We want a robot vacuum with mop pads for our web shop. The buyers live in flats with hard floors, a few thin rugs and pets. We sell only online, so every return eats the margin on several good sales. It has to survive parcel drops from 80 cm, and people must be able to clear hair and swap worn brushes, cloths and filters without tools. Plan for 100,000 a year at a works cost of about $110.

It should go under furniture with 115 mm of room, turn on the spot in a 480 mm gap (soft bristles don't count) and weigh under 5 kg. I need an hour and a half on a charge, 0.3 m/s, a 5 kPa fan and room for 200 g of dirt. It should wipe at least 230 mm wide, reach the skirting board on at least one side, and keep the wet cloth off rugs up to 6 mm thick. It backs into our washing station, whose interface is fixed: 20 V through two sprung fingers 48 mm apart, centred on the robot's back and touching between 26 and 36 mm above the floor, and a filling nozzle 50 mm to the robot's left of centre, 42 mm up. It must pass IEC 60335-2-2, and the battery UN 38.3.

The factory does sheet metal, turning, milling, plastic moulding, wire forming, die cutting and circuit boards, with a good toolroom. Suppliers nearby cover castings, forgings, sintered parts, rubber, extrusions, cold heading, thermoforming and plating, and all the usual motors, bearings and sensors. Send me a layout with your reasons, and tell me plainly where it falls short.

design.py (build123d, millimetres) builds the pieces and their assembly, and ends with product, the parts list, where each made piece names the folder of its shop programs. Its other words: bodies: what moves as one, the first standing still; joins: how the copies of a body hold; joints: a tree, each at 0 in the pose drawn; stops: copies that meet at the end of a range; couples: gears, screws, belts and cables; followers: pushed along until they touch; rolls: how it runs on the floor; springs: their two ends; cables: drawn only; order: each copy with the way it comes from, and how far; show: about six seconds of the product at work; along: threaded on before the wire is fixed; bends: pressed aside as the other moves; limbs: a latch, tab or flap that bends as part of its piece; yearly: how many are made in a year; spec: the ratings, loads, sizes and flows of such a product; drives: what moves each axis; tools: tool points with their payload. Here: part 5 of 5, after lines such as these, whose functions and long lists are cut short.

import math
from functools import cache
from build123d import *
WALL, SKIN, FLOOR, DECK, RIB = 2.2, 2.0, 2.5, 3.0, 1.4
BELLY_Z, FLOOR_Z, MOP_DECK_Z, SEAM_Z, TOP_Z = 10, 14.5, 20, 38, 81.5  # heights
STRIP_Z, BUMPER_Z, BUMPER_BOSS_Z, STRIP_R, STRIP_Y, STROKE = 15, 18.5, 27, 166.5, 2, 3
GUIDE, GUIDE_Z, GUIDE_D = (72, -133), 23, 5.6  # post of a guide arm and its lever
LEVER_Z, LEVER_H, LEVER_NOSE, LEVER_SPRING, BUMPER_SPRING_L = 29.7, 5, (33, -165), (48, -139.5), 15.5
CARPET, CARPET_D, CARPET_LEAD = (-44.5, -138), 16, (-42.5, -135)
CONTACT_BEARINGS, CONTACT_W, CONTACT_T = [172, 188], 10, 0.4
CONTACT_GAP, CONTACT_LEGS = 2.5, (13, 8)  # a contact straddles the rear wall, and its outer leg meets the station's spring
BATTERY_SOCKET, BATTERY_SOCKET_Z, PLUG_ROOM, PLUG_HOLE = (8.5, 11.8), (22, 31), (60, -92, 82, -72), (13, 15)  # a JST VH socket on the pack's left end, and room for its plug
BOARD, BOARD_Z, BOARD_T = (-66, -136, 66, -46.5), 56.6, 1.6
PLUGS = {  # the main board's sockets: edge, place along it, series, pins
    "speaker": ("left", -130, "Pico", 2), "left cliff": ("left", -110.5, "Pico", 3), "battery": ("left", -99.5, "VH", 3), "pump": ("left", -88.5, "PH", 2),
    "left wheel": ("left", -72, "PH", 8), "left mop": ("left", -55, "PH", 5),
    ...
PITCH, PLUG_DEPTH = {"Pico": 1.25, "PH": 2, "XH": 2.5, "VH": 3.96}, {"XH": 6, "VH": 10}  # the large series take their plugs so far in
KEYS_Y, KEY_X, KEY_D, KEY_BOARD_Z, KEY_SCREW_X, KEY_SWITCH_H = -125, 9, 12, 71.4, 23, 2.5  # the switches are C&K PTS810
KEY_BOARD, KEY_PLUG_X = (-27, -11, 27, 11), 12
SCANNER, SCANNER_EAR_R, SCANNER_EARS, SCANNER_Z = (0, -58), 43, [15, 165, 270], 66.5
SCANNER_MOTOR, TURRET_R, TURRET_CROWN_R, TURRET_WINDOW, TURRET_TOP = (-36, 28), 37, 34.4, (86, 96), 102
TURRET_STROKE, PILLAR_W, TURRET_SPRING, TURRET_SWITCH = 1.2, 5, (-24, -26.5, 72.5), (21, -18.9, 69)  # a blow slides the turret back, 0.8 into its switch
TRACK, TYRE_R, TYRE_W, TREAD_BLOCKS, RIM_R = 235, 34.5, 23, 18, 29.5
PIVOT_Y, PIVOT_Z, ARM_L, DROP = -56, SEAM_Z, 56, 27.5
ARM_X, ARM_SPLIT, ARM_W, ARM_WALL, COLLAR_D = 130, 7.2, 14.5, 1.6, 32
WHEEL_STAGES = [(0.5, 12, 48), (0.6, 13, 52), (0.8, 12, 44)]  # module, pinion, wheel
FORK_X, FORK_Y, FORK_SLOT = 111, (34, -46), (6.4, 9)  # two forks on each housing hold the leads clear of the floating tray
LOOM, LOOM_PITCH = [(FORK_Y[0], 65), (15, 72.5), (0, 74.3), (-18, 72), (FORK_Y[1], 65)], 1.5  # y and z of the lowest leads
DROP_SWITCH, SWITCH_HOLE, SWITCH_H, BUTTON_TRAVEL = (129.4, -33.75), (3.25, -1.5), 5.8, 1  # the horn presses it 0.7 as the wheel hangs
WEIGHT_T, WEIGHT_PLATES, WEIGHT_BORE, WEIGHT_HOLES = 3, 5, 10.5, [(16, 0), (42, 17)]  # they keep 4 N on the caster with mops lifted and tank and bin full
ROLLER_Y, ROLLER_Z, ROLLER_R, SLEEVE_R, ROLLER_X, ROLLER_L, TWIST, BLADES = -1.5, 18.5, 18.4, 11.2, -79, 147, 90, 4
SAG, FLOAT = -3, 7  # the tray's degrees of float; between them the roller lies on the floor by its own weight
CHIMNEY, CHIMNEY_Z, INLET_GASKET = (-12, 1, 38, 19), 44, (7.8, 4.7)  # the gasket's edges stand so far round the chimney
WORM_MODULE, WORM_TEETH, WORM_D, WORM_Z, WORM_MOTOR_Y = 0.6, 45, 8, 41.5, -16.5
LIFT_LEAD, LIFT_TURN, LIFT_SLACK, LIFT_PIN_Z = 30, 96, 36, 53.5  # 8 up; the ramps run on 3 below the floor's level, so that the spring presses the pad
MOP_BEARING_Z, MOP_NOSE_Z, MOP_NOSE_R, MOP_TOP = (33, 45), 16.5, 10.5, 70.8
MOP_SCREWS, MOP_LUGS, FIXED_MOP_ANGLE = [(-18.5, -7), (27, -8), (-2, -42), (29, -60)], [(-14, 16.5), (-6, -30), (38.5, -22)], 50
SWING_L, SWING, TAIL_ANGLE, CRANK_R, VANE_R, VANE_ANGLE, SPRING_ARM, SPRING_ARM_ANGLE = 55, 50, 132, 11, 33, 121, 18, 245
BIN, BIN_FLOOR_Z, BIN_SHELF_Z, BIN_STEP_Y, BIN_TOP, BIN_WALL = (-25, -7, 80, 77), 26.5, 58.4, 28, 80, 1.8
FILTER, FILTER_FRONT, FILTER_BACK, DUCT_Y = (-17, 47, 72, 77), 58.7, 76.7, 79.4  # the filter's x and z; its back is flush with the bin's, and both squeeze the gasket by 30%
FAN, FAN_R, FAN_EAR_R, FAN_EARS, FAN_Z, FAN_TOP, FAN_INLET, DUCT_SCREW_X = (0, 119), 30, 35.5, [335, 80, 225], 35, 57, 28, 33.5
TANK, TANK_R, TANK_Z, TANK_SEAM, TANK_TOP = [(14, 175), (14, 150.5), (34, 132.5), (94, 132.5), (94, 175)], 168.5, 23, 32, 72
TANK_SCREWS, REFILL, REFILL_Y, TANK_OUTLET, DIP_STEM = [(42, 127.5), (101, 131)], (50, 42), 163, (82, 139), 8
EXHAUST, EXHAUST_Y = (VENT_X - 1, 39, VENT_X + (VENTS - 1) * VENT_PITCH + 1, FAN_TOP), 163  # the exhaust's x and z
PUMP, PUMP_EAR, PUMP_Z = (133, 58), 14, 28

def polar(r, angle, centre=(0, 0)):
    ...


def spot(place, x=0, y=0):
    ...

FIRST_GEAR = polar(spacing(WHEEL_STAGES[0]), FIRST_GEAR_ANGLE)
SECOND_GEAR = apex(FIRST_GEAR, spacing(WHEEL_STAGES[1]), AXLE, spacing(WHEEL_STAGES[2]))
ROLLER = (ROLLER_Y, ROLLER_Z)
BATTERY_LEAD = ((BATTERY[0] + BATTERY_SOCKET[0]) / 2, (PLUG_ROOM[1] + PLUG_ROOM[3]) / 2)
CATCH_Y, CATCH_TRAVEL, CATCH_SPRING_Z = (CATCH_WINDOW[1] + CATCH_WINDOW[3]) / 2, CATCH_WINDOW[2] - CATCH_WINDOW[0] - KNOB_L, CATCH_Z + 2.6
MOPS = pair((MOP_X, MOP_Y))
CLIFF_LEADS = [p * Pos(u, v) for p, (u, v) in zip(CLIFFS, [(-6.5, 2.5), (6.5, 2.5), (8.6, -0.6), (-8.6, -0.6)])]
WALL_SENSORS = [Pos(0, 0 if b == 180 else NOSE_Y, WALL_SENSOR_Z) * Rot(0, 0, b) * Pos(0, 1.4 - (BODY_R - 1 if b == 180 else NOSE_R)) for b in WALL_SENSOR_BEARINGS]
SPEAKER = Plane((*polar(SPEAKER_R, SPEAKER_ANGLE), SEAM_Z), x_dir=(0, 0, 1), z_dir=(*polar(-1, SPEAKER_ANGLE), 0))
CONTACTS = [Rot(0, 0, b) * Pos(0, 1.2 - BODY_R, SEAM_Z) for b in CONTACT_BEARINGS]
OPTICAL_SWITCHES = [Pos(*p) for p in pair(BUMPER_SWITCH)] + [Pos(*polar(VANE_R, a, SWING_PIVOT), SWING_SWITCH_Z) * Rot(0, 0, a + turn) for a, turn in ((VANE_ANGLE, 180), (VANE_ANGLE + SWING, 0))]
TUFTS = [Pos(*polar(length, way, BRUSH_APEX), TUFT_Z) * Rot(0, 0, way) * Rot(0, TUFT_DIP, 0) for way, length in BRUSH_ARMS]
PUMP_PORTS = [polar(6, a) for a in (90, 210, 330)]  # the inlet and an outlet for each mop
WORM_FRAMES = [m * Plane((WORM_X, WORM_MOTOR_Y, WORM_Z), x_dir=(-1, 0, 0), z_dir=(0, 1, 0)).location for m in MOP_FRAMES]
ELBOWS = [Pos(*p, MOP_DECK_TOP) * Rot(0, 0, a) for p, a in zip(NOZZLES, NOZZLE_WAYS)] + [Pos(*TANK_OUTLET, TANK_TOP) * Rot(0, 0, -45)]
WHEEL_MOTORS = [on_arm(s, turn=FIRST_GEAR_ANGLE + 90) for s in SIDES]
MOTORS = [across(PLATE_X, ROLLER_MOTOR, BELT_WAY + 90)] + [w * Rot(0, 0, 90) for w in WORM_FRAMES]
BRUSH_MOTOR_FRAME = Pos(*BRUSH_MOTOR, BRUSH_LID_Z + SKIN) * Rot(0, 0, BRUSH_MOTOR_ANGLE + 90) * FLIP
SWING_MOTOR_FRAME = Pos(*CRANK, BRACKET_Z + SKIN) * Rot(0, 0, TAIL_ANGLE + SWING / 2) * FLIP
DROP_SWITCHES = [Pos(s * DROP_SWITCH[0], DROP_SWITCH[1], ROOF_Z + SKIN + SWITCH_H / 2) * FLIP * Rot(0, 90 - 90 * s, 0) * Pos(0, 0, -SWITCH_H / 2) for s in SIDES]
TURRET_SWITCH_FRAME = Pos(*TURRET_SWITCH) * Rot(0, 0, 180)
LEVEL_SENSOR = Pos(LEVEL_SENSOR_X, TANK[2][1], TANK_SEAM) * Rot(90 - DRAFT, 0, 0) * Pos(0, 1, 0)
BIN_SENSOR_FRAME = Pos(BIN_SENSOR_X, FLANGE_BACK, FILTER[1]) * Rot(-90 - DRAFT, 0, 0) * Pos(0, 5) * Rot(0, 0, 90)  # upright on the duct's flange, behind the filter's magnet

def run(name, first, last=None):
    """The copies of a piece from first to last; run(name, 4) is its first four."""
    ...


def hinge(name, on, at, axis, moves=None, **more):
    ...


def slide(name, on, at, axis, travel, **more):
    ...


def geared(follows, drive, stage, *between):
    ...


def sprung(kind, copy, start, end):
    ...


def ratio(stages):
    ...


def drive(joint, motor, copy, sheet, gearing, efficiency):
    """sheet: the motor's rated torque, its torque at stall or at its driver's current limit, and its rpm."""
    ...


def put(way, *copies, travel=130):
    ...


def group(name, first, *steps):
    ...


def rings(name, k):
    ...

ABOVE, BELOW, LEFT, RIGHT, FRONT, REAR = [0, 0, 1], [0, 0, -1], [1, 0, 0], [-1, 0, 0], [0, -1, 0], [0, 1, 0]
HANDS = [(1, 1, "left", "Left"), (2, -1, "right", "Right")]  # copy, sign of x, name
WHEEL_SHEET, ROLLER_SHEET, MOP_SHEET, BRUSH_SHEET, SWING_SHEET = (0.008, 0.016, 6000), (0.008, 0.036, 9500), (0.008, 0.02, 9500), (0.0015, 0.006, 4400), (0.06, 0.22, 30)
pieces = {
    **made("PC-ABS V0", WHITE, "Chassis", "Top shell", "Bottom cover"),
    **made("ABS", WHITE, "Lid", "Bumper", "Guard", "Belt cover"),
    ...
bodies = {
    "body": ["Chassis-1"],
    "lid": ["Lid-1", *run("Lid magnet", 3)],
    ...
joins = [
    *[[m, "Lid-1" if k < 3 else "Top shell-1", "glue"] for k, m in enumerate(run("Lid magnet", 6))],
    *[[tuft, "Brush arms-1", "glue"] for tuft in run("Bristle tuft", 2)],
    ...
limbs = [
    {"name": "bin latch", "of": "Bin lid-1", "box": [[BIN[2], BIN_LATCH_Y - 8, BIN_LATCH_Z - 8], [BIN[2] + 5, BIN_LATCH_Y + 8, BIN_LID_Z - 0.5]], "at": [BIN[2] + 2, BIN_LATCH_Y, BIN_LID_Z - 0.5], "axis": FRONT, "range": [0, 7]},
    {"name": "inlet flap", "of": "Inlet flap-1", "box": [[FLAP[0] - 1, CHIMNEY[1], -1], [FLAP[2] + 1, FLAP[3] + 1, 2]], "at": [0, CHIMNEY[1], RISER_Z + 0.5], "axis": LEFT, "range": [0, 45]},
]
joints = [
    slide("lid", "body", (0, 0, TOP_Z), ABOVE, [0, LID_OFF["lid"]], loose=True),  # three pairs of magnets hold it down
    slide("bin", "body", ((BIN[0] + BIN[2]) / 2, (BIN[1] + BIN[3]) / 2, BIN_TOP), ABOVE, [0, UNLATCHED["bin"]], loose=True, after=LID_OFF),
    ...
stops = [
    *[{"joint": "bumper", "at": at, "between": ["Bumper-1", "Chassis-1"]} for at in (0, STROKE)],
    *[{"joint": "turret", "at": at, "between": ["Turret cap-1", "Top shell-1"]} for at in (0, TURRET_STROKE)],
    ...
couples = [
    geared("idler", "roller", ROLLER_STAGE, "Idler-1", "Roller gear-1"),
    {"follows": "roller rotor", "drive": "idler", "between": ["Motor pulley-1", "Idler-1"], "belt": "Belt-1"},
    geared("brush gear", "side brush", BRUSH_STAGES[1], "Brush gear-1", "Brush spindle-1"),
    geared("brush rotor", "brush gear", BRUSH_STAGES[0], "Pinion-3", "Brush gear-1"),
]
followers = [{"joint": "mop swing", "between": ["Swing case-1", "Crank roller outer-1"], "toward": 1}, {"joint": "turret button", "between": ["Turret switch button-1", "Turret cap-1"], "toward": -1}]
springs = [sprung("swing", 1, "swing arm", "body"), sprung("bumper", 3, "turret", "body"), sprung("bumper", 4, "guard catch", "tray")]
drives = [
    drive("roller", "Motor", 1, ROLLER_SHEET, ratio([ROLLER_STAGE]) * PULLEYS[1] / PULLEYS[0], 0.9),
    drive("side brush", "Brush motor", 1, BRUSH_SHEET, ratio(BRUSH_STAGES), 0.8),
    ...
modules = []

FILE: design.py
for k, s, side, hand in HANDS:
    outward, inward, mount = [s, 0, 0], [-s, 0, 0], "body" if s > 0 else "swing arm"
    arm, cover, case, wheel = f"{hand} arm-1", f"{hand} gear cover-1", "Mop case-1" if s > 0 else "Swing case-1", f"{hand} mop wheel-1"
    own = lambda name, count=1: f"{name}-{k}" if count == 1 else run(name, count * (k - 1) + 1, count * k)
    in_arm = lambda p: (s * (ARM_X + ARM_SPLIT), PIVOT_Y + p[0], PIVOT_Z + p[1])
    worm_way, pin_way = [[*polar(1, a + (FIXED_MOP_ANGLE if s > 0 else 0)), 0] for a in (90, 0)]
    mop_motor, lift_ends = [f"Motor-{k + 1}", f"Motor shaft-{k + 1}"], sorted([-s * LIFT_SLACK, s * LIFT_TURN])
    bodies |= {
        f"{side} lever": [own("Bumper lever")],
        f"{side} drop button": [own("Drop switch button")],
        f"{side} arm": [arm, cover, *own("Arm screw", 3), own("Pivot pin"), own("Wheel motor"), *own("Motor screw", 2), *own("Gear pin", 2), own("Axle bearing outer")],
        f"{side} wheel": [own("Axle gear"), own("Axle bearing inner"), own("Wheel"), own("Tyre"), own("Wheel screw")],
        f"{side} second gear": [own("Second gear")],
        f"{side} first gear": [own("First gear")],
        f"{side} wheel rotor": [own("Wheel motor shaft"), own("Pinion")],
        f"{side} mop wheel": [wheel, own("Mop bearing inner"), own("Crown bearing inner")],
        f"{side} lift sleeve": [own("Lift sleeve")],
        f"{side} worm": [own("Worm"), own("Worm screw"), own("Worm bearing inner"), mop_motor[1]],
        f"{side} mop": [own("Mop spindle"), own("Lift pin"), own("Lift magnet"), own("Mop disc"), own("Disc magnet"), own("Hook tape"), own("Mop pad")],
    }
    joins += [
        *[[a, b, "press"] for a, b in [(own("Pivot pin"), cover), *[(p, arm) for p in own("Gear pin", 2)], (own("Axle bearing outer"), arm), (own("Axle bearing inner"), own("Axle gear")),
                                       (own("Mop bearing outer"), case), (own("Mop bearing inner"), wheel), (own("Crown bearing inner"), wheel), (own("Lift pin"), own("Mop spindle"))]],
        [own("Mop pad"), own("Mop disc"), "press"],  # the cap only centres the pad, which clings to the hook tape and peels off for washing
        *[[a, b, "glue"] for a, b in [(own("Disc magnet"), own("Mop disc")), (own("Hook tape"), own("Mop disc")), (own("Lift sensor"), own("Mop lid")), (own("Lift magnet"), own("Mop spindle")), (own("Nozzle"), "Chassis-1"),
                                      (own("Worm bearing inner"), own("Worm"))]],
        [own("Tyre"), own("Wheel"), "overmould"], [own("Disc magnet"), own("Mop spindle"), "magnet"], [own("Crown bearing outer"), own("Mop lid"), "press"],
    ]
    joints += [
        hinge(f"{side} lever", "body", (s * GUIDE[0], GUIDE[1], LEVER_Z), [0, 0, s], range=[-5, 0]),
        hinge(f"{side} suspension", "body", in_arm((0, 0)), RIGHT, f"{side} arm", range=[0, DROP], lifted=True),
        slide(f"{side} drop button", "body", (DROP_SWITCHES[k - 1] * Pos(2, 3, 2.9)).position, REAR, [0, BUTTON_TRAVEL]),
        hinge(f"{side} wheel", f"{side} arm", (s * ARM_X, 0, TYRE_R), LEFT),
        hinge(f"{side} second gear", f"{side} arm", in_arm(SECOND_GEAR), LEFT),
        hinge(f"{side} first gear", f"{side} arm", in_arm(FIRST_GEAR), LEFT),
        hinge(f"{side} wheel rotor", f"{side} arm", (s * ARM_X, PIVOT_Y, PIVOT_Z), LEFT),
        hinge(f"{side} mop", mount, (*MOPS[k - 1], WORM_Z), ABOVE, f"{side} mop wheel"),
        hinge(f"{side} worm", mount, WORM_FRAMES[k - 1].position, worm_way),
        # reversed, the wrap spring holds sleeve and pin, and the pin climbs the ramps; while mopping it floats on their end faces instead of lying on them
        {"name": f"{side} mop lift", "type": "screw", "on": f"{side} mop wheel", "moves": f"{side} mop", "at": [*MOPS[k - 1], MOP_BEARING_Z[1]], "axis": ABOVE, "pitch": s * LIFT_LEAD, "range": lift_ends,
         "holds_by": "load", "lifted": True},
        slide(f"{side} lift sleeve", f"{side} mop", (*MOPS[k - 1], LIFT_PIN_Z), ABOVE, [-LIFT_LEAD * LIFT_TURN / 360, LIFT_LEAD * LIFT_SLACK / 360]),
    ]
    stops += [
        *[{"joint": f"{side} suspension", "at": at, "between": [arm, f"{hand} wheel housing-1"]} for at in (0, DROP)],
        *[{"joint": f"{side} mop lift", "at": at, "between": [own("Lift pin"), wheel]} for at in lift_ends],
    ]
    couples += [
        geared(f"{side} second gear", f"{side} wheel", WHEEL_STAGES[2], own("Second gear"), own("Axle gear")),
        geared(f"{side} first gear", f"{side} second gear", WHEEL_STAGES[1], own("First gear"), own("Second gear")),
        geared(f"{side} wheel rotor", f"{side} first gear", WHEEL_STAGES[0], own("Pinion"), own("First gear")),
        {"follows": f"{side} worm", "drive": f"{side} mop", "ratio": -WORM_TEETH, "between": [own("Worm"), wheel]},
    ]
    followers += [{"joint": f"{side} lever", "between": [own("Bumper lever"), "Bumper-1"], "toward": 1}, {"joint": f"{side} drop button", "between": [own("Drop switch button"), arm], "toward": -1},
                  {"joint": f"{side} lift sleeve", "between": [own("Lift sleeve"), wheel], "toward": -1}]
    springs += [sprung("wheel", k, f"{side} arm", "body"), sprung("mop", k, f"{side} mop", f"{side} mop wheel"), sprung("bumper", k, f"{side} lever", "body")]
    drives += [
        drive(f"{side} wheel", "Wheel motor", k, WHEEL_SHEET, ratio(WHEEL_STAGES), 0.8),
        drive(f"{side} mop", "Motor", k + 1, MOP_SHEET, WORM_TEETH, 0.45),
    ]
    modules += [
        group(f"{side} tyred wheel", own("Wheel"), put(outward, own("Tyre"))),
        group(f"{side} wheel drive", arm, put(outward, rings("Axle bearing", k)), put(inward, own("Wheel motor"), own("Wheel motor shaft")), put(outward, own("Motor screw", 2), own("Gear pin", 2)),
              *[put(outward, own(name)) for name in ("Pinion", "Axle gear", "First gear", "Second gear")], put(outward, cover), put(outward, own("Arm screw", 3), own("Pivot pin")),
              put(inward, f"@{side} tyred wheel"), put(inward, own("Wheel screw"))),
        group(f"{side} worm motor", mop_motor, put(worm_way, own("Worm")), put(ABOVE, own("Worm screw")), put(worm_way, rings("Worm bearing", k))),
        group(f"{side} mop drive", case, put(ABOVE, own("Lip seal")), put(ABOVE, own("Seal sleeve")), put(ABOVE, rings("Mop bearing", k)), put(BELOW, own("Mop spindle")), put(ABOVE, own("Mop spring")), put(ABOVE, wheel),
              put(ABOVE, f"@{side} worm motor"), put(ABOVE, rings("Crown bearing", k), own("Lift magnet")), put(pin_way, own("Lift pin")), put(ABOVE, own("Lift sleeve")), put(ABOVE, own("Wrap spring")),
              put(ABOVE, own("Mop lid")), put(ABOVE, own("Mop lid screw", 4), own("Lift sensor"))),
        group(f"{side} disc", own("Mop disc"), put(ABOVE, own("Disc magnet")), put(BELOW, own("Hook tape")), put(BELOW, own("Mop pad"))),
        group(f"{side} sprung lever", own("Bumper lever"), put(REAR, own("Bumper spring"))),
    ]

modules += [
    group("roller drive", "Gear plate-1", put(LEFT, rings("Axle bearing", 3)), put(RIGHT, "Motor-1", "Motor shaft-1"), put(LEFT, run("Motor screw", 5, 6), "Idler pin-1"),
          *[put(LEFT, name + "-1") for name in ("Roller gear", "Motor pulley", "Idler", "Belt")]),
    group("brush roller", "Roller blades-1", *[put(RIGHT, row, travel=ROLLER_L + 15) | {"lead": ROLLER_L * 360 / TWIST, "at": [0, *ROLLER]} for row in run("Bristle row", BLADES)],
          put(RIGHT, "Roller core-1", travel=180), put(RIGHT, rings("Roller bearing", 1)), put(RIGHT, "End cap-1")),
    group("driven tray", "Roller tray-1", put(LEFT, "@roller drive"), put(LEFT, "Belt cover-1"), put(LEFT, run("Tray screw", 2), "Belt cover screw-1"), {"put": ["@brush roller"], "path": [[-6.3, 0, 0], [0, 0, -60]]}),
    group("roller module", "Guard-1", {"put": ["Floor lip-1"], "path": [[0, -4, 0], [0, 0, 40]]}, {"put": ["Guard catch-1"], "path": [[CATCH_TRAVEL, 0, 0], [0, 0, 40]]},
          put(ABOVE, "Catch washer-1", "Bumper spring-4"), put(ABOVE, "Catch screw-1"), put(ABOVE, "@driven tray") | {"aside": {"Guard catch-1": [3, 0, 0]}}),
    group("brush motor lid", "Brush lid-1", put(ABOVE, "Brush motor-1", "Brush motor shaft-1"), put(BELOW, run("Brush motor screw", 2), "Pinion-3")),
    group("brush drive", "Brush case-1", put(ABOVE, "Brush bush-1", "Brush gear pin-1"), put(ABOVE, "Brush spindle-1"), put(ABOVE, "Brush gear-1"), put(ABOVE, "@brush motor lid")),
    group("tufted brush", "Brush hub-1", put(BELOW, "Brush arms-1"), *[put(place.x_axis.direction, tuft) for place, tuft in zip(TUFTS, run("Bristle tuft", 2))]),
    group("swing drive", "Swing bracket-1", put(ABOVE, "Swing motor-1", "Swing motor shaft-1"), put(BELOW, run("Swing motor screw", 2)), put(BELOW, "Crank-1"), put(BELOW, rings("Crank roller", 1))),
    group("caster wheel", "Caster roller-1", put(LEFT, "Caster axle-1")),
    group("swivel caster", "Caster fork-1", put(BELOW, "@caster wheel")),
    group("water tank", "Tank-1", put(ABOVE, "Tank elbow-1"), put(REAR, "Refill valve-1"), put(BELOW, "Tank base-1"), put(BELOW, "Overflow pipe-1"), put(FRONT, "Level sensor-1")),
    group("sensing duct", "Fan duct-1", put(REAR, "Bin sensor-1")),
    group("suction unit", ["Blower-1", "Impeller-1"], put(REAR, "Exhaust foam-1"), put(ABOVE, "Fan gasket-1")),
    group("glazed bumper", "Bumper-1", put(REAR, "Sensor window-5", travel=200)),
    group("top", "Top shell-1", put(ABOVE, run("Lid magnet", 4, 6)), put(BELOW, "Turret cap-1"), put(BELOW, "Bumper spring-3"), put(BELOW, "Turret switch-1", "Turret switch button-1"),
          put(BELOW, "Turret switch screw-1"), put(BELOW, "Scanner base-1", "Scanner head-1"), put(BELOW, run("Scanner screw", 3)),
          put(BELOW, "Keypad-1"), put(BELOW, "Key board-1"), put(BELOW, run("Key screw", 2))),
    group("sealed bin lid", "Bin lid-1", put(BELOW, "Lid seal-1")),
    group("sensed filter", "Filter-1", put(BELOW, "Filter magnet-1")),
    group("dust box", "Dust bin-1", put(ABOVE, "Inlet flap-1"), put(ABOVE, "@sensed filter"), put(ABOVE, "@sealed bin lid"), put(FRONT, "Bin hinge pin-1"), put(REAR, "Bin hinge pin-2")),
    group("top lid", "Lid-1", put(BELOW, run("Lid magnet", 3))),
]
order = [
    *modules,
    {"put": ["Chassis-1"]},
    put(BELOW, "@swivel caster"),
    put(ABOVE, "Caster stem-1", "Speaker-1", run("Nozzle", 2), run("Optical switch", 4), run("Wall sensor", 2), "Dock sensor-1", run("Charging contact", 2), run("Fan mount", 3)),
    put(ABOVE, run("Switch screw", 4)),
    put(ABOVE, "@roller module"), put(ABOVE, run("Pivot cap", 2)), put(ABOVE, run("Cap screw", 2)),
    put(ABOVE, "@left wheel drive"), put(ABOVE, "@right wheel drive"), put(ABOVE, "Left wheel housing-1", "Right wheel housing-1"), put(ABOVE, run("Housing screw", 8), run("Wheel spring", 2)),
    *[put(ABOVE, f"Drop switch-{k}", f"Drop switch button-{k}") for k in (1, 2)], put(ABOVE, run("Drop switch screw", 2)),
    put(ABOVE, "@brush drive"), put(ABOVE, run("Brush screw", 3)),
    put(ABOVE, "@left mop drive"), put(ABOVE, run("Mop case screw", 3)),
    put(ABOVE, "@right mop drive"), {"put": ["Swing spring-1"], "path": [[4, -8, 0], [0, 0, 60]]}, put(ABOVE, "@swing drive"), put(ABOVE, run("Bracket screw", 2)),
    put(ABOVE, "@water tank"), put(ABOVE, "Pump-1"), put(ABOVE, run("Tank screw", 2), run("Pump screw", 2)),
    put(ABOVE, "@suction unit"), put(ABOVE, run("Fan screw", 3)), put(ABOVE, "@sensing duct"), put(ABOVE, run("Duct screw", 2)),
    put(ABOVE, "@glazed bumper"), *[{"put": [f"@{side} sprung lever"], "path": [[0, 0, 14], [0, 9, 0], [0, 0, 70]]} for side in ("left", "right")], put(ABOVE, run("Lever washer", 2)), put(ABOVE, run("Lever screw", 2)),
    *[put(ABOVE, plate) for plate in run("Nose weight", WEIGHT_PLATES)], put(ABOVE, run("Weight screw", 4)),
    # the underside is closed first, so that every lead is plugged in while the board still lies open
    put(BELOW, "Bumper strip-1"), put(BELOW, run("Strip screw", 8), run("Cliff sensor", 4), "Carpet sensor-1", "Battery pad-1"), put(BELOW, "Battery-1", run("Sensor window", 4)),
    put(BELOW, "Bottom cover-1"), put(BELOW, run("Cover screw", 5)),
    put(ABOVE, "Main board-1"), put(ABOVE, run("Board screw", 4)),
    put(ABOVE, "@top"), put(ABOVE, run("Shell screw", 5), "Bellows-1"), put(ABOVE, "Inlet gasket-1"), {"put": ["Bin gasket-1"], "path": [[0, -6, 0], [0, 0, 80]]},
    put(BELOW, "@tufted brush"), put(BELOW, "@left disc"), put(BELOW, "@right disc"),
    put(ABOVE, "@dust box"), put(ABOVE, "@top lid"),
]


def cleaning(turns, **more):
    """The brushes, mops, scanner and fan after so many turns of the mops."""
    return {"left mop": 360 * turns, "right mop": -360 * turns, "side brush": 360 * turns, "roller": 720 * turns, "scanner": 540 * turns, "fan": 1080 * turns, **more}


show = [
    {"move": {"caster swivel": 180, "scanner": 180}, "seconds": 0.6},
    {"move": cleaning(2, roll=200), "seconds": 1.6, "steady": True},
    {"move": cleaning(3, roll=300) | {"swing crank": SWING - 180}, "seconds": 1.2, "steady": True},
    {"move": cleaning(4, roll=400) | {"swing crank": -360}, "seconds": 1.2, "steady": True},
    {"move": {"bumper": STROKE, "turret": TURRET_STROKE, "roller float": FLOAT}, "seconds": 0.4},
    {"move": {"bumper": 0, "turret": 0, "roller float": 0, "roll": 300, "left mop": 4 * 360 - LIFT_TURN, "right mop": LIFT_TURN - 4 * 360, "left mop lift": LIFT_TURN, "right mop lift": -LIFT_TURN}, "seconds": 1.2},
]


def end(place, point, way):
    """Where a lead meets a piece, and the way in which it leaves, from the piece's own coordinates."""
    at = (place * Pos(*point)).position
    return at, (place * Pos(Vector(point) + Vector(way))).position - at


def plug(name, pin=None):
    """Where a lead meets its plug on the main board, at the middle or at one pin."""
    edge, along, series, count = PLUGS[name]
    x0, y0, x1, y1 = BOARD
    at, turn = {"left": ((x1, along), 90), "right": ((x0, along), -90), "front": ((along, y0), 0), "rear": ((along, y1), 180)}[edge]
    return end(Pos(*at, BOARD_Z + BOARD_T) * Rot(0, 0, turn), (PITCH[series] * (pin - (count + 1) / 2) if pin else 0, PLUG_DEPTH.get(series, 0), 2), FRONT)


def battery_pin(k):
    return end(HERE, (BATTERY_LEAD[0], BATTERY_LEAD[1] + k * PITCH["VH"], BATTERY_SOCKET_Z[1]), ABOVE)


def tag(place, side, can=(27.7, 37.8), way=BELOW):
    """One of a can motor's two solder tags."""
    return end(place, (side * 0.33 * can[0], 0, -can[1] - 3.5), way)


def loom(side, k):
    """The way of a side's k-th lead through the two forks and over the arch between them; the leads lie three abreast."""
    return [(side * (FORK_X + LOOM_PITCH * (k % 3 - 1)), y, z + LOOM_PITCH * (k // 3)) for y, z in LOOM]


def cable(d, finish, start, way, finish_at, on="body", riding=1):
    """A lead through the points of its way; its first points ride on the body named by on."""
    points = [start[0], *map(Vector, way), finish_at[0]]
    headings = [start[1], *[(b - a).normalized() + (c - b).normalized() for a, b, c in zip(points, points[1:], points[2:])], -finish_at[1]]
    through = [[on if k < riding else "body", [round(c, 2) for c in p], [round(c, 3) for c in h.normalized()]] for k, (p, h) in enumerate(zip(points, headings))]
    return {"d": d, "finish": finish, "through": through}


RED, EBONY, BLUE, HOSE, HERE = "red plastic", "black plastic", "blue plastic", "clear", Pos()

# Rails: the pack gives 14.4 V (16.8 V full) through a 10 A fuse and the main switch, 3.5 A on average and 9 A at full load. The power key turns that switch on, and the controller holds it on.
# A step-down converter gives 5 V 2 A from the pack or from the station, which so wakes a flat robot; a regulator gives 3.3 V 0.8 A from that.
# The station's 20 V reaches the pack from the two contacts through a BQ24610 charger, 1.25 A, which needs no controller; the blue battery lead is the thermistor's.
# 14.4 V: both wheel motors, both mop motors and the swing motor on a DRV8870 bridge each, limited to 0.7 A (mops 1.65 A); roller (cut at 3 A) and side brush on low-side MOSFETs;
#   the fan, 3.8 A at most on two pins for each pole, which has its own driver, with a speed input and a tacho output. The 12 V motors run at 80% duty at most.
# 5 V: the scanner and its motor, the pump on a low-side MOSFET, and the speaker's amplifier.
# 3.3 V: motor controller, mapping processor with radio, gyroscope, wheel encoders, drop and turret switches, four cliff and two wall sensors, dock, carpet, bin and level sensors,
#   four optical switches, two lift sensors, keys.
# A jam shows in the current of roller, mops and side brush, in the wheels' encoders and at the swing's end switches.
# There are no brakes and no stop button: a key, a dropped wheel, a jam or the watchdog takes every driver's inputs low.
# The leads of the battery, the scanner, the turret switch and the keys have a loop, so that they can be unplugged once their part is drawn out.
cables = [
    # water
    cable(3.5, HOSE, end(ELBOWS[2], (8, 0, 2.7), LEFT), [(95.5, 126, 73), (129.5, 83.5, 75.5), (132.5, 68.5, 71)], end(Pos(*PUMP), (*PUMP_PORTS[0], 61), ABOVE)),
    cable(3.5, HOSE, end(ELBOWS[2], (0, 0, -DIP_STEM), BELOW), [], end(Pos(*TANK_OUTLET), (0, 0, TANK_Z + SKIN + 1), ABOVE)),
    cable(3.5, HOSE, end(ELBOWS[0], (8, 0, 2.7), LEFT), [(51, 86, 27), (100, 82, 59), (115, 66, 75), (124, 58, 72)], end(Pos(*PUMP), (*PUMP_PORTS[1], 61), ABOVE)),
    cable(3.5, HOSE, end(ELBOWS[1], (8, 0, 2.7), LEFT), [(-69.5, 133, 25.5), (-33, 106, 26), (20.5, 92.5, 28), (32, 90.5, 31.5), (64, 89, 29.5), (100, 85, 66), (115, 72.5, 73), (126, 60.5, 75.5), (134.5, 56, 70.5)], end(Pos(*PUMP), (*PUMP_PORTS[2], 61), ABOVE)),
    # battery
    cable(1.8, RED, battery_pin(-1), [(72, -86, 49), (81, -82, 62), (94, -87, 62), (95, -99, 61), (72, -103, 60)], plug("battery", 1)),
    cable(1.2, BLUE, battery_pin(0), [(72, -82, 50), (82, -77, 63), (96, -83, 65), (96, -96, 63), (71, -99, 60)], plug("battery", 2)),
    cable(1.8, EBONY, battery_pin(1), [(72, -78, 50), (82, -73, 65), (97, -79, 68), (97, -93, 66), (72, -96, 60)], plug("battery", 3)),
    # wheels and drop switches
    cable(2.6, EBONY, end(WHEEL_MOTORS[0], (10.5, 0, -43.2), LEFT), [(85, -62, 55), (75, -72, 59)], plug("left wheel", 3.5), "left arm"),
    cable(2.6, EBONY, end(WHEEL_MOTORS[1], (10.5, 0, -43.2), LEFT), [(-85, -62, 55), (-80, -72, 58), (-73, -84, 59)], plug("right wheel", 3.5), "right arm"),
    cable(1, BLUE, end(DROP_SWITCHES[0], (-5.08, -5.5, 2.7), BELOW), [(121, -31, 73), (107, -44, 75), (79, -64, 62)], plug("left wheel", 7)),
    cable(1, EBONY, end(DROP_SWITCHES[0], (0, -5.5, 2.7), BELOW), [(124, -32, 74), (99, -50, 71), (77, -63, 62)], plug("left wheel", 8)),
    cable(1, BLUE, end(DROP_SWITCHES[1], (-5.08, -5.5, 3.1), ABOVE), [(-122, -32, 73), (-105, -62, 72), (-85, -87, 63)], plug("right wheel", 7)),
    cable(1, EBONY, end(DROP_SWITCHES[1], (0, -5.5, 3.1), ABOVE), [(-128, -32, 72), (-115, -54, 75), (-87, -88, 63)], plug("right wheel", 8)),
    # roller
    cable(1.5, RED, tag(MOTORS[0], 1), [(36, -23, 58), (27, -31, 59)], plug("roller", 1), "tray"),
    cable(1.5, EBONY, tag(MOTORS[0], -1), [(33, -33, 47), (23, -37, 56)], plug("roller", 2), "tray"),
    # side brush
    cable(1.3, RED, tag(BRUSH_MOTOR_FRAME, 1, (32, 17)), [(-76, -107, 58), (-72, -108, 60)], plug("brush", 1)),
    cable(1.3, EBONY, tag(BRUSH_MOTOR_FRAME, -1, (32, 17)), [(-95, -111, 59), (-72, -111, 60)], plug("brush", 2)),
    # left mop and its lift sensor
    cable(1.5, RED, tag(MOTORS[1], 1), [*loom(1, 0), (107, -57, 64)], plug("left mop", 1)),
    cable(1.5, EBONY, tag(MOTORS[1], -1), [(116, 52, 53), *loom(1, 1), (108, -57, 66)], plug("left mop", 2)),
    cable(1.4, BLUE, end(Pos(*MOPS[0], MOP_TOP), (4, 2, 2.3), LEFT), [(85, 100, 74), (106, 67, 69), (112, 46, 65), *loom(1, 2), (109, -59, 68)], plug("left mop", 4)),
    # right mop: its leads leave the arm above the pivot
    cable(1.5, RED, tag(MOTORS[2], 1), [(-53, 37, 51), (-103, 54, 59), *loom(-1, 0), (-106, -56, 64)], plug("right mop", 1), "swing arm", 2),
    cable(1.5, EBONY, tag(MOTORS[2], -1, way=RIGHT), [(-65, 42, 26), (-83, 53, 56), (-106, 48, 64), *loom(-1, 1), (-106, -59, 64)], plug("right mop", 2), "swing arm", 3),
    cable(1.4, BLUE, end(Pos(*MOPS[1], MOP_TOP), (0, 0, 2.3), FRONT), [(-66, 98, 73), (-83, 60, 65), (-107, 42, 64), *loom(-1, 3), (-104, -61, 65)], plug("right mop", 4), "swing arm", 3),
    # swing motor and end switches
    cable(1.1, RED, end(SWING_MOTOR_FRAME, (4, 0, -24.8), REAR), [(-126, 80, 74), (-111, 44, 66), *loom(-1, 7), (-103, -60, 68)], plug("swing", 1)),
    cable(1.1, EBONY, end(SWING_MOTOR_FRAME, (-4, 0, -24.8), REAR), [(-98, 67, 76), (-105, 47, 65), *loom(-1, 6), (-104, -58, 67)], plug("swing", 2)),
    cable(1.4, BLUE, end(OPTICAL_SWITCHES[2], (0, -3, 1), FRONT), [(-135, 82, 50), (-109, 44, 66), *loom(-1, 4), (-105, -64, 65)], plug("swing", 3.5)),
    cable(1.4, BLUE, end(OPTICAL_SWITCHES[3], (0, -3, 1), FRONT), [(-124, 73, 32), (-132, 66, 43), (-113, 40, 62), *loom(-1, 5), (-109, -60, 64)], plug("swing", 5.5)),
    # fan, pump, scanner, keys, speaker
    cable(2.6, EBONY, end(Pos(*FAN, FAN_Z - 5), (0, -17, 0), FRONT), [(-31, 75, 26), (-33, 49, 28), (-26, 8, 48), (-15, -13, 52)], plug("fan")),
    cable(1.2, RED, end(Pos(*PUMP), (-7.5, 2, 21), RIGHT), [(117, 59, 54), *loom(1, 3), (103, -67, 64)], plug("pump", 1)),
    cable(1.2, EBONY, end(Pos(*PUMP), (-7.5, -2, 21), RIGHT), [(102, 45, 57), *loom(1, 4), (98, -70, 71)], plug("pump", 2)),
    cable(2.6, EBONY, end(Pos(*SCANNER), (0, 33, SCANNER_Z + 1), REAR), [(-4, -16, 66), (-16, -12, 65), (-49, -15, 67), (-58, -30, 47), (-32, -41, 46), (-15, -39, 60), (6, -35, 61)], plug("scanner")),
    cable(1.4, EBONY, end(Pos(KEY_PLUG_X, KEYS_Y, KEY_BOARD_Z), (-1.25, KEY_BOARD[1], -2), FRONT), [(19, -145, 70), (54, -139, 73), (73, -133, 66), (62, -144, 57), (34, -142, 59)], plug("keys", 3.5)),
    cable(1.4, BLUE, end(Pos(KEY_PLUG_X, KEYS_Y, KEY_BOARD_Z), (1.25, KEY_BOARD[1], -2), FRONT), [(20, -145.5, 72.5), (54, -141, 73), (78, -130, 69), (61.5, -144, 60), (32, -142.5, 60)], plug("keys", 1.5)),
    cable(1, RED, end(SPEAKER.location, (5, 2, 5), ABOVE), [(108, 104, 58), (102, 81, 65), *loom(1, 5), (102, -72, 72), (89, -113, 66), (79, -126, 62)], plug("speaker", 1)),
    cable(1, EBONY, end(SPEAKER.location, (5, -2, 5), ABOVE), [(113, 99, 59), (108, 57, 66), *loom(1, 8), (113, -64, 66), (99, -103, 64), (81, -124, 61)], plug("speaker", 2)),
    # charging contacts
    cable(1.4, RED, end(CONTACTS[0], (0, CONTACT_GAP / 2 + CONTACT_T, 2.2 - CONTACT_LEGS[1]), [1, 0.4, 0]), [(-2, 168, 25), (-16, 162, 28), (-31, 130, 30), (-30, 51, 31), (-31, 15, 46), (-15, -26, 55)], plug("contacts", 1)),
    cable(1.4, EBONY, end(CONTACTS[1], (0, CONTACT_GAP / 2 + CONTACT_T, 2.2 - CONTACT_LEGS[1]), REAR), [(-31, 120, 32), (-31, 86, 31), (-29, 25, 38), (-31, 4, 49), (-15, -33, 56)], plug("contacts", 2)),
    # sensors
    cable(1.2, BLUE, end(HERE, (*spot(CLIFF_LEADS[0]), FLOOR_Z + 4), ABOVE), [(35, -153, 22), (44, -148, 49), (49, -141, 58)], plug("left front cliff")),
    cable(1.2, BLUE, end(HERE, (*spot(CLIFF_LEADS[1]), FLOOR_Z + 4), ABOVE), [(-35, -152, 24), (-49, -141, 58)], plug("right front cliff")),
    cable(1.2, BLUE, end(HERE, (*spot(CLIFF_LEADS[2]), FLOOR_Z + 4), ABOVE), [(146, -46, 71), (122, -75, 72), (95, -100, 64), (85, -106, 62)], plug("left cliff")),
    cable(1.2, BLUE, end(HERE, (*spot(CLIFF_LEADS[3]), FLOOR_Z + 4), ABOVE), [(-151, -53, 22), (-152, -48, 35), (-149, -50, 62), (-124, -73, 63), (-98, -90, 56), (-77, -117, 58), (-71, -128, 59)], plug("right cliff")),
    cable(1.4, BLUE, end(HERE, (*CARPET_LEAD, 23), ABOVE), [(-42, -135, 30), (-42, -144, 47), (-42, -142, 57)], plug("carpet")),
    cable(1.4, BLUE, end(WALL_SENSORS[0], (6, 3, 4), ABOVE), [(8, -155, 46), (16, -150, 56)], plug("front sensor")),
    cable(1.4, BLUE, end(WALL_SENSORS[1], (0, 4, 2.5), REAR), [(-152, -24, 39), (-152, -47, 60), (-137, -68, 67), (-111, -75, 64), (-86, -98, 54), (-71, -102, 59)], plug("side sensor")),
    cable(1.4, BLUE, end(WALL_SENSORS[2], (0, 4, 2.5), REAR), [(-29, 135, 34), (-36, 73, 25), (-35, 37, 30), (-36, 23, 38), (-34, 6, 49), (-21, -28, 58)], plug("dock sensor")),
    cable(1.4, BLUE, end(OPTICAL_SWITCHES[0], (-3.3, 0, 8), ABOVE), [(30, -133, 38), (38, -143, 55)], plug("left bumper")),
    cable(1.4, BLUE, end(OPTICAL_SWITCHES[1], (3.3, 0, 8), ABOVE), [(-30, -133, 38), (-33, -143, 54)], plug("right bumper")),
    # turret switch, bin sensor and level sensor
    cable(1, BLUE, end(TURRET_SWITCH_FRAME, (-5.08, -5.5, 2.7), BELOW), [(22, -14, 62), (-8, -24, 51), (-14, -33, 42), (0, -41, 28), (24, -36, 38), (28, -37, 55)], plug("turret", 2)),
    cable(1, EBONY, end(TURRET_SWITCH_FRAME, (0, -5.5, 2.7), BELOW), [(15, -14, 61), (-10, -24, 52), (-17, -33, 42), (0, -39, 25), (27, -34, 37), (29, -37, 54)], plug("turret", 1)),
    cable(1.2, BLUE, end(BIN_SENSOR_FRAME, (0, 0, 2.3), FRONT), [(63, 91, 26), (82, 78, 46), (105, 52, 61), *loom(1, 6), (108, -51, 67), (100, -56, 66), (48, -33, 69)], plug("bin and tank", 3)),
    cable(1.2, BLUE, end(LEVEL_SENSOR, (4, 31, 2.3), LEFT), [(68, 128, 64), (77, 119, 63), (100, 58, 59), (107, 46, 62), *loom(1, 7), (105, -51, 63), (49, -31, 70), (37, -36, 63)], plug("bin and tank", 4)),
]

CHIMNEY_MIDDLE = [(CHIMNEY[0] + CHIMNEY[2]) / 2, (CHIMNEY[1] + CHIMNEY[3]) / 2]
flows = [  # from the roller into the bin, and from behind the filter to the exhaust
    {"of": "air", "bar": 0.05, "in": [*CHIMNEY_MIDDLE, CHIMNEY_Z - 3], "out": [CHIMNEY_MIDDLE[0], BIN[3] - 30, BIN_SHELF_Z], "open": {"inlet flap": 45}, "bore": 10},
    {"of": "air", "bar": 0.05, "in": [CHIMNEY_MIDDLE[0], DUCT_Y + 3, FAN_TOP + 10], "out": [(EXHAUST[0] + EXHAUST[2]) / 2, EXHAUST_Y - 5, FAN_TOP - 9], "bore": 8},
]

product = {
    "name": "Robot vacuum with two spinning mops",
    "yearly": 100000,
    "pieces": pieces, "bodies": bodies, "joins": joins, "joints": joints, "limbs": limbs, "stops": stops, "couples": couples, "followers": followers, "springs": springs, "drives": drives,
    "bends": [[tuft, "Tyre-2"] for tuft in run("Bristle tuft", 2)] + [["Bellows-1", "Roller tray-1"]],
    "rolls": {"along": FRONT, "wheels": [["left wheel", "Tyre-1"], ["right wheel", "Tyre-2"], ["caster roller", "Caster roller-1"]]},
    "tools": [{"on": "Dust bin-1", "at": [(BIN[0] + BIN[2]) / 2, BIN[3] - 25, BIN_FLOOR_Z + 15], "payload_kg": 0.2}],
    "cables": cables, "order": order, "show": show,
    "spec": {"grams": 4100, "size": [None, None, TURRET_TOP], "volts": 14.4, "watts": 50, "run_hours": 1.5, "flows": flows},
}
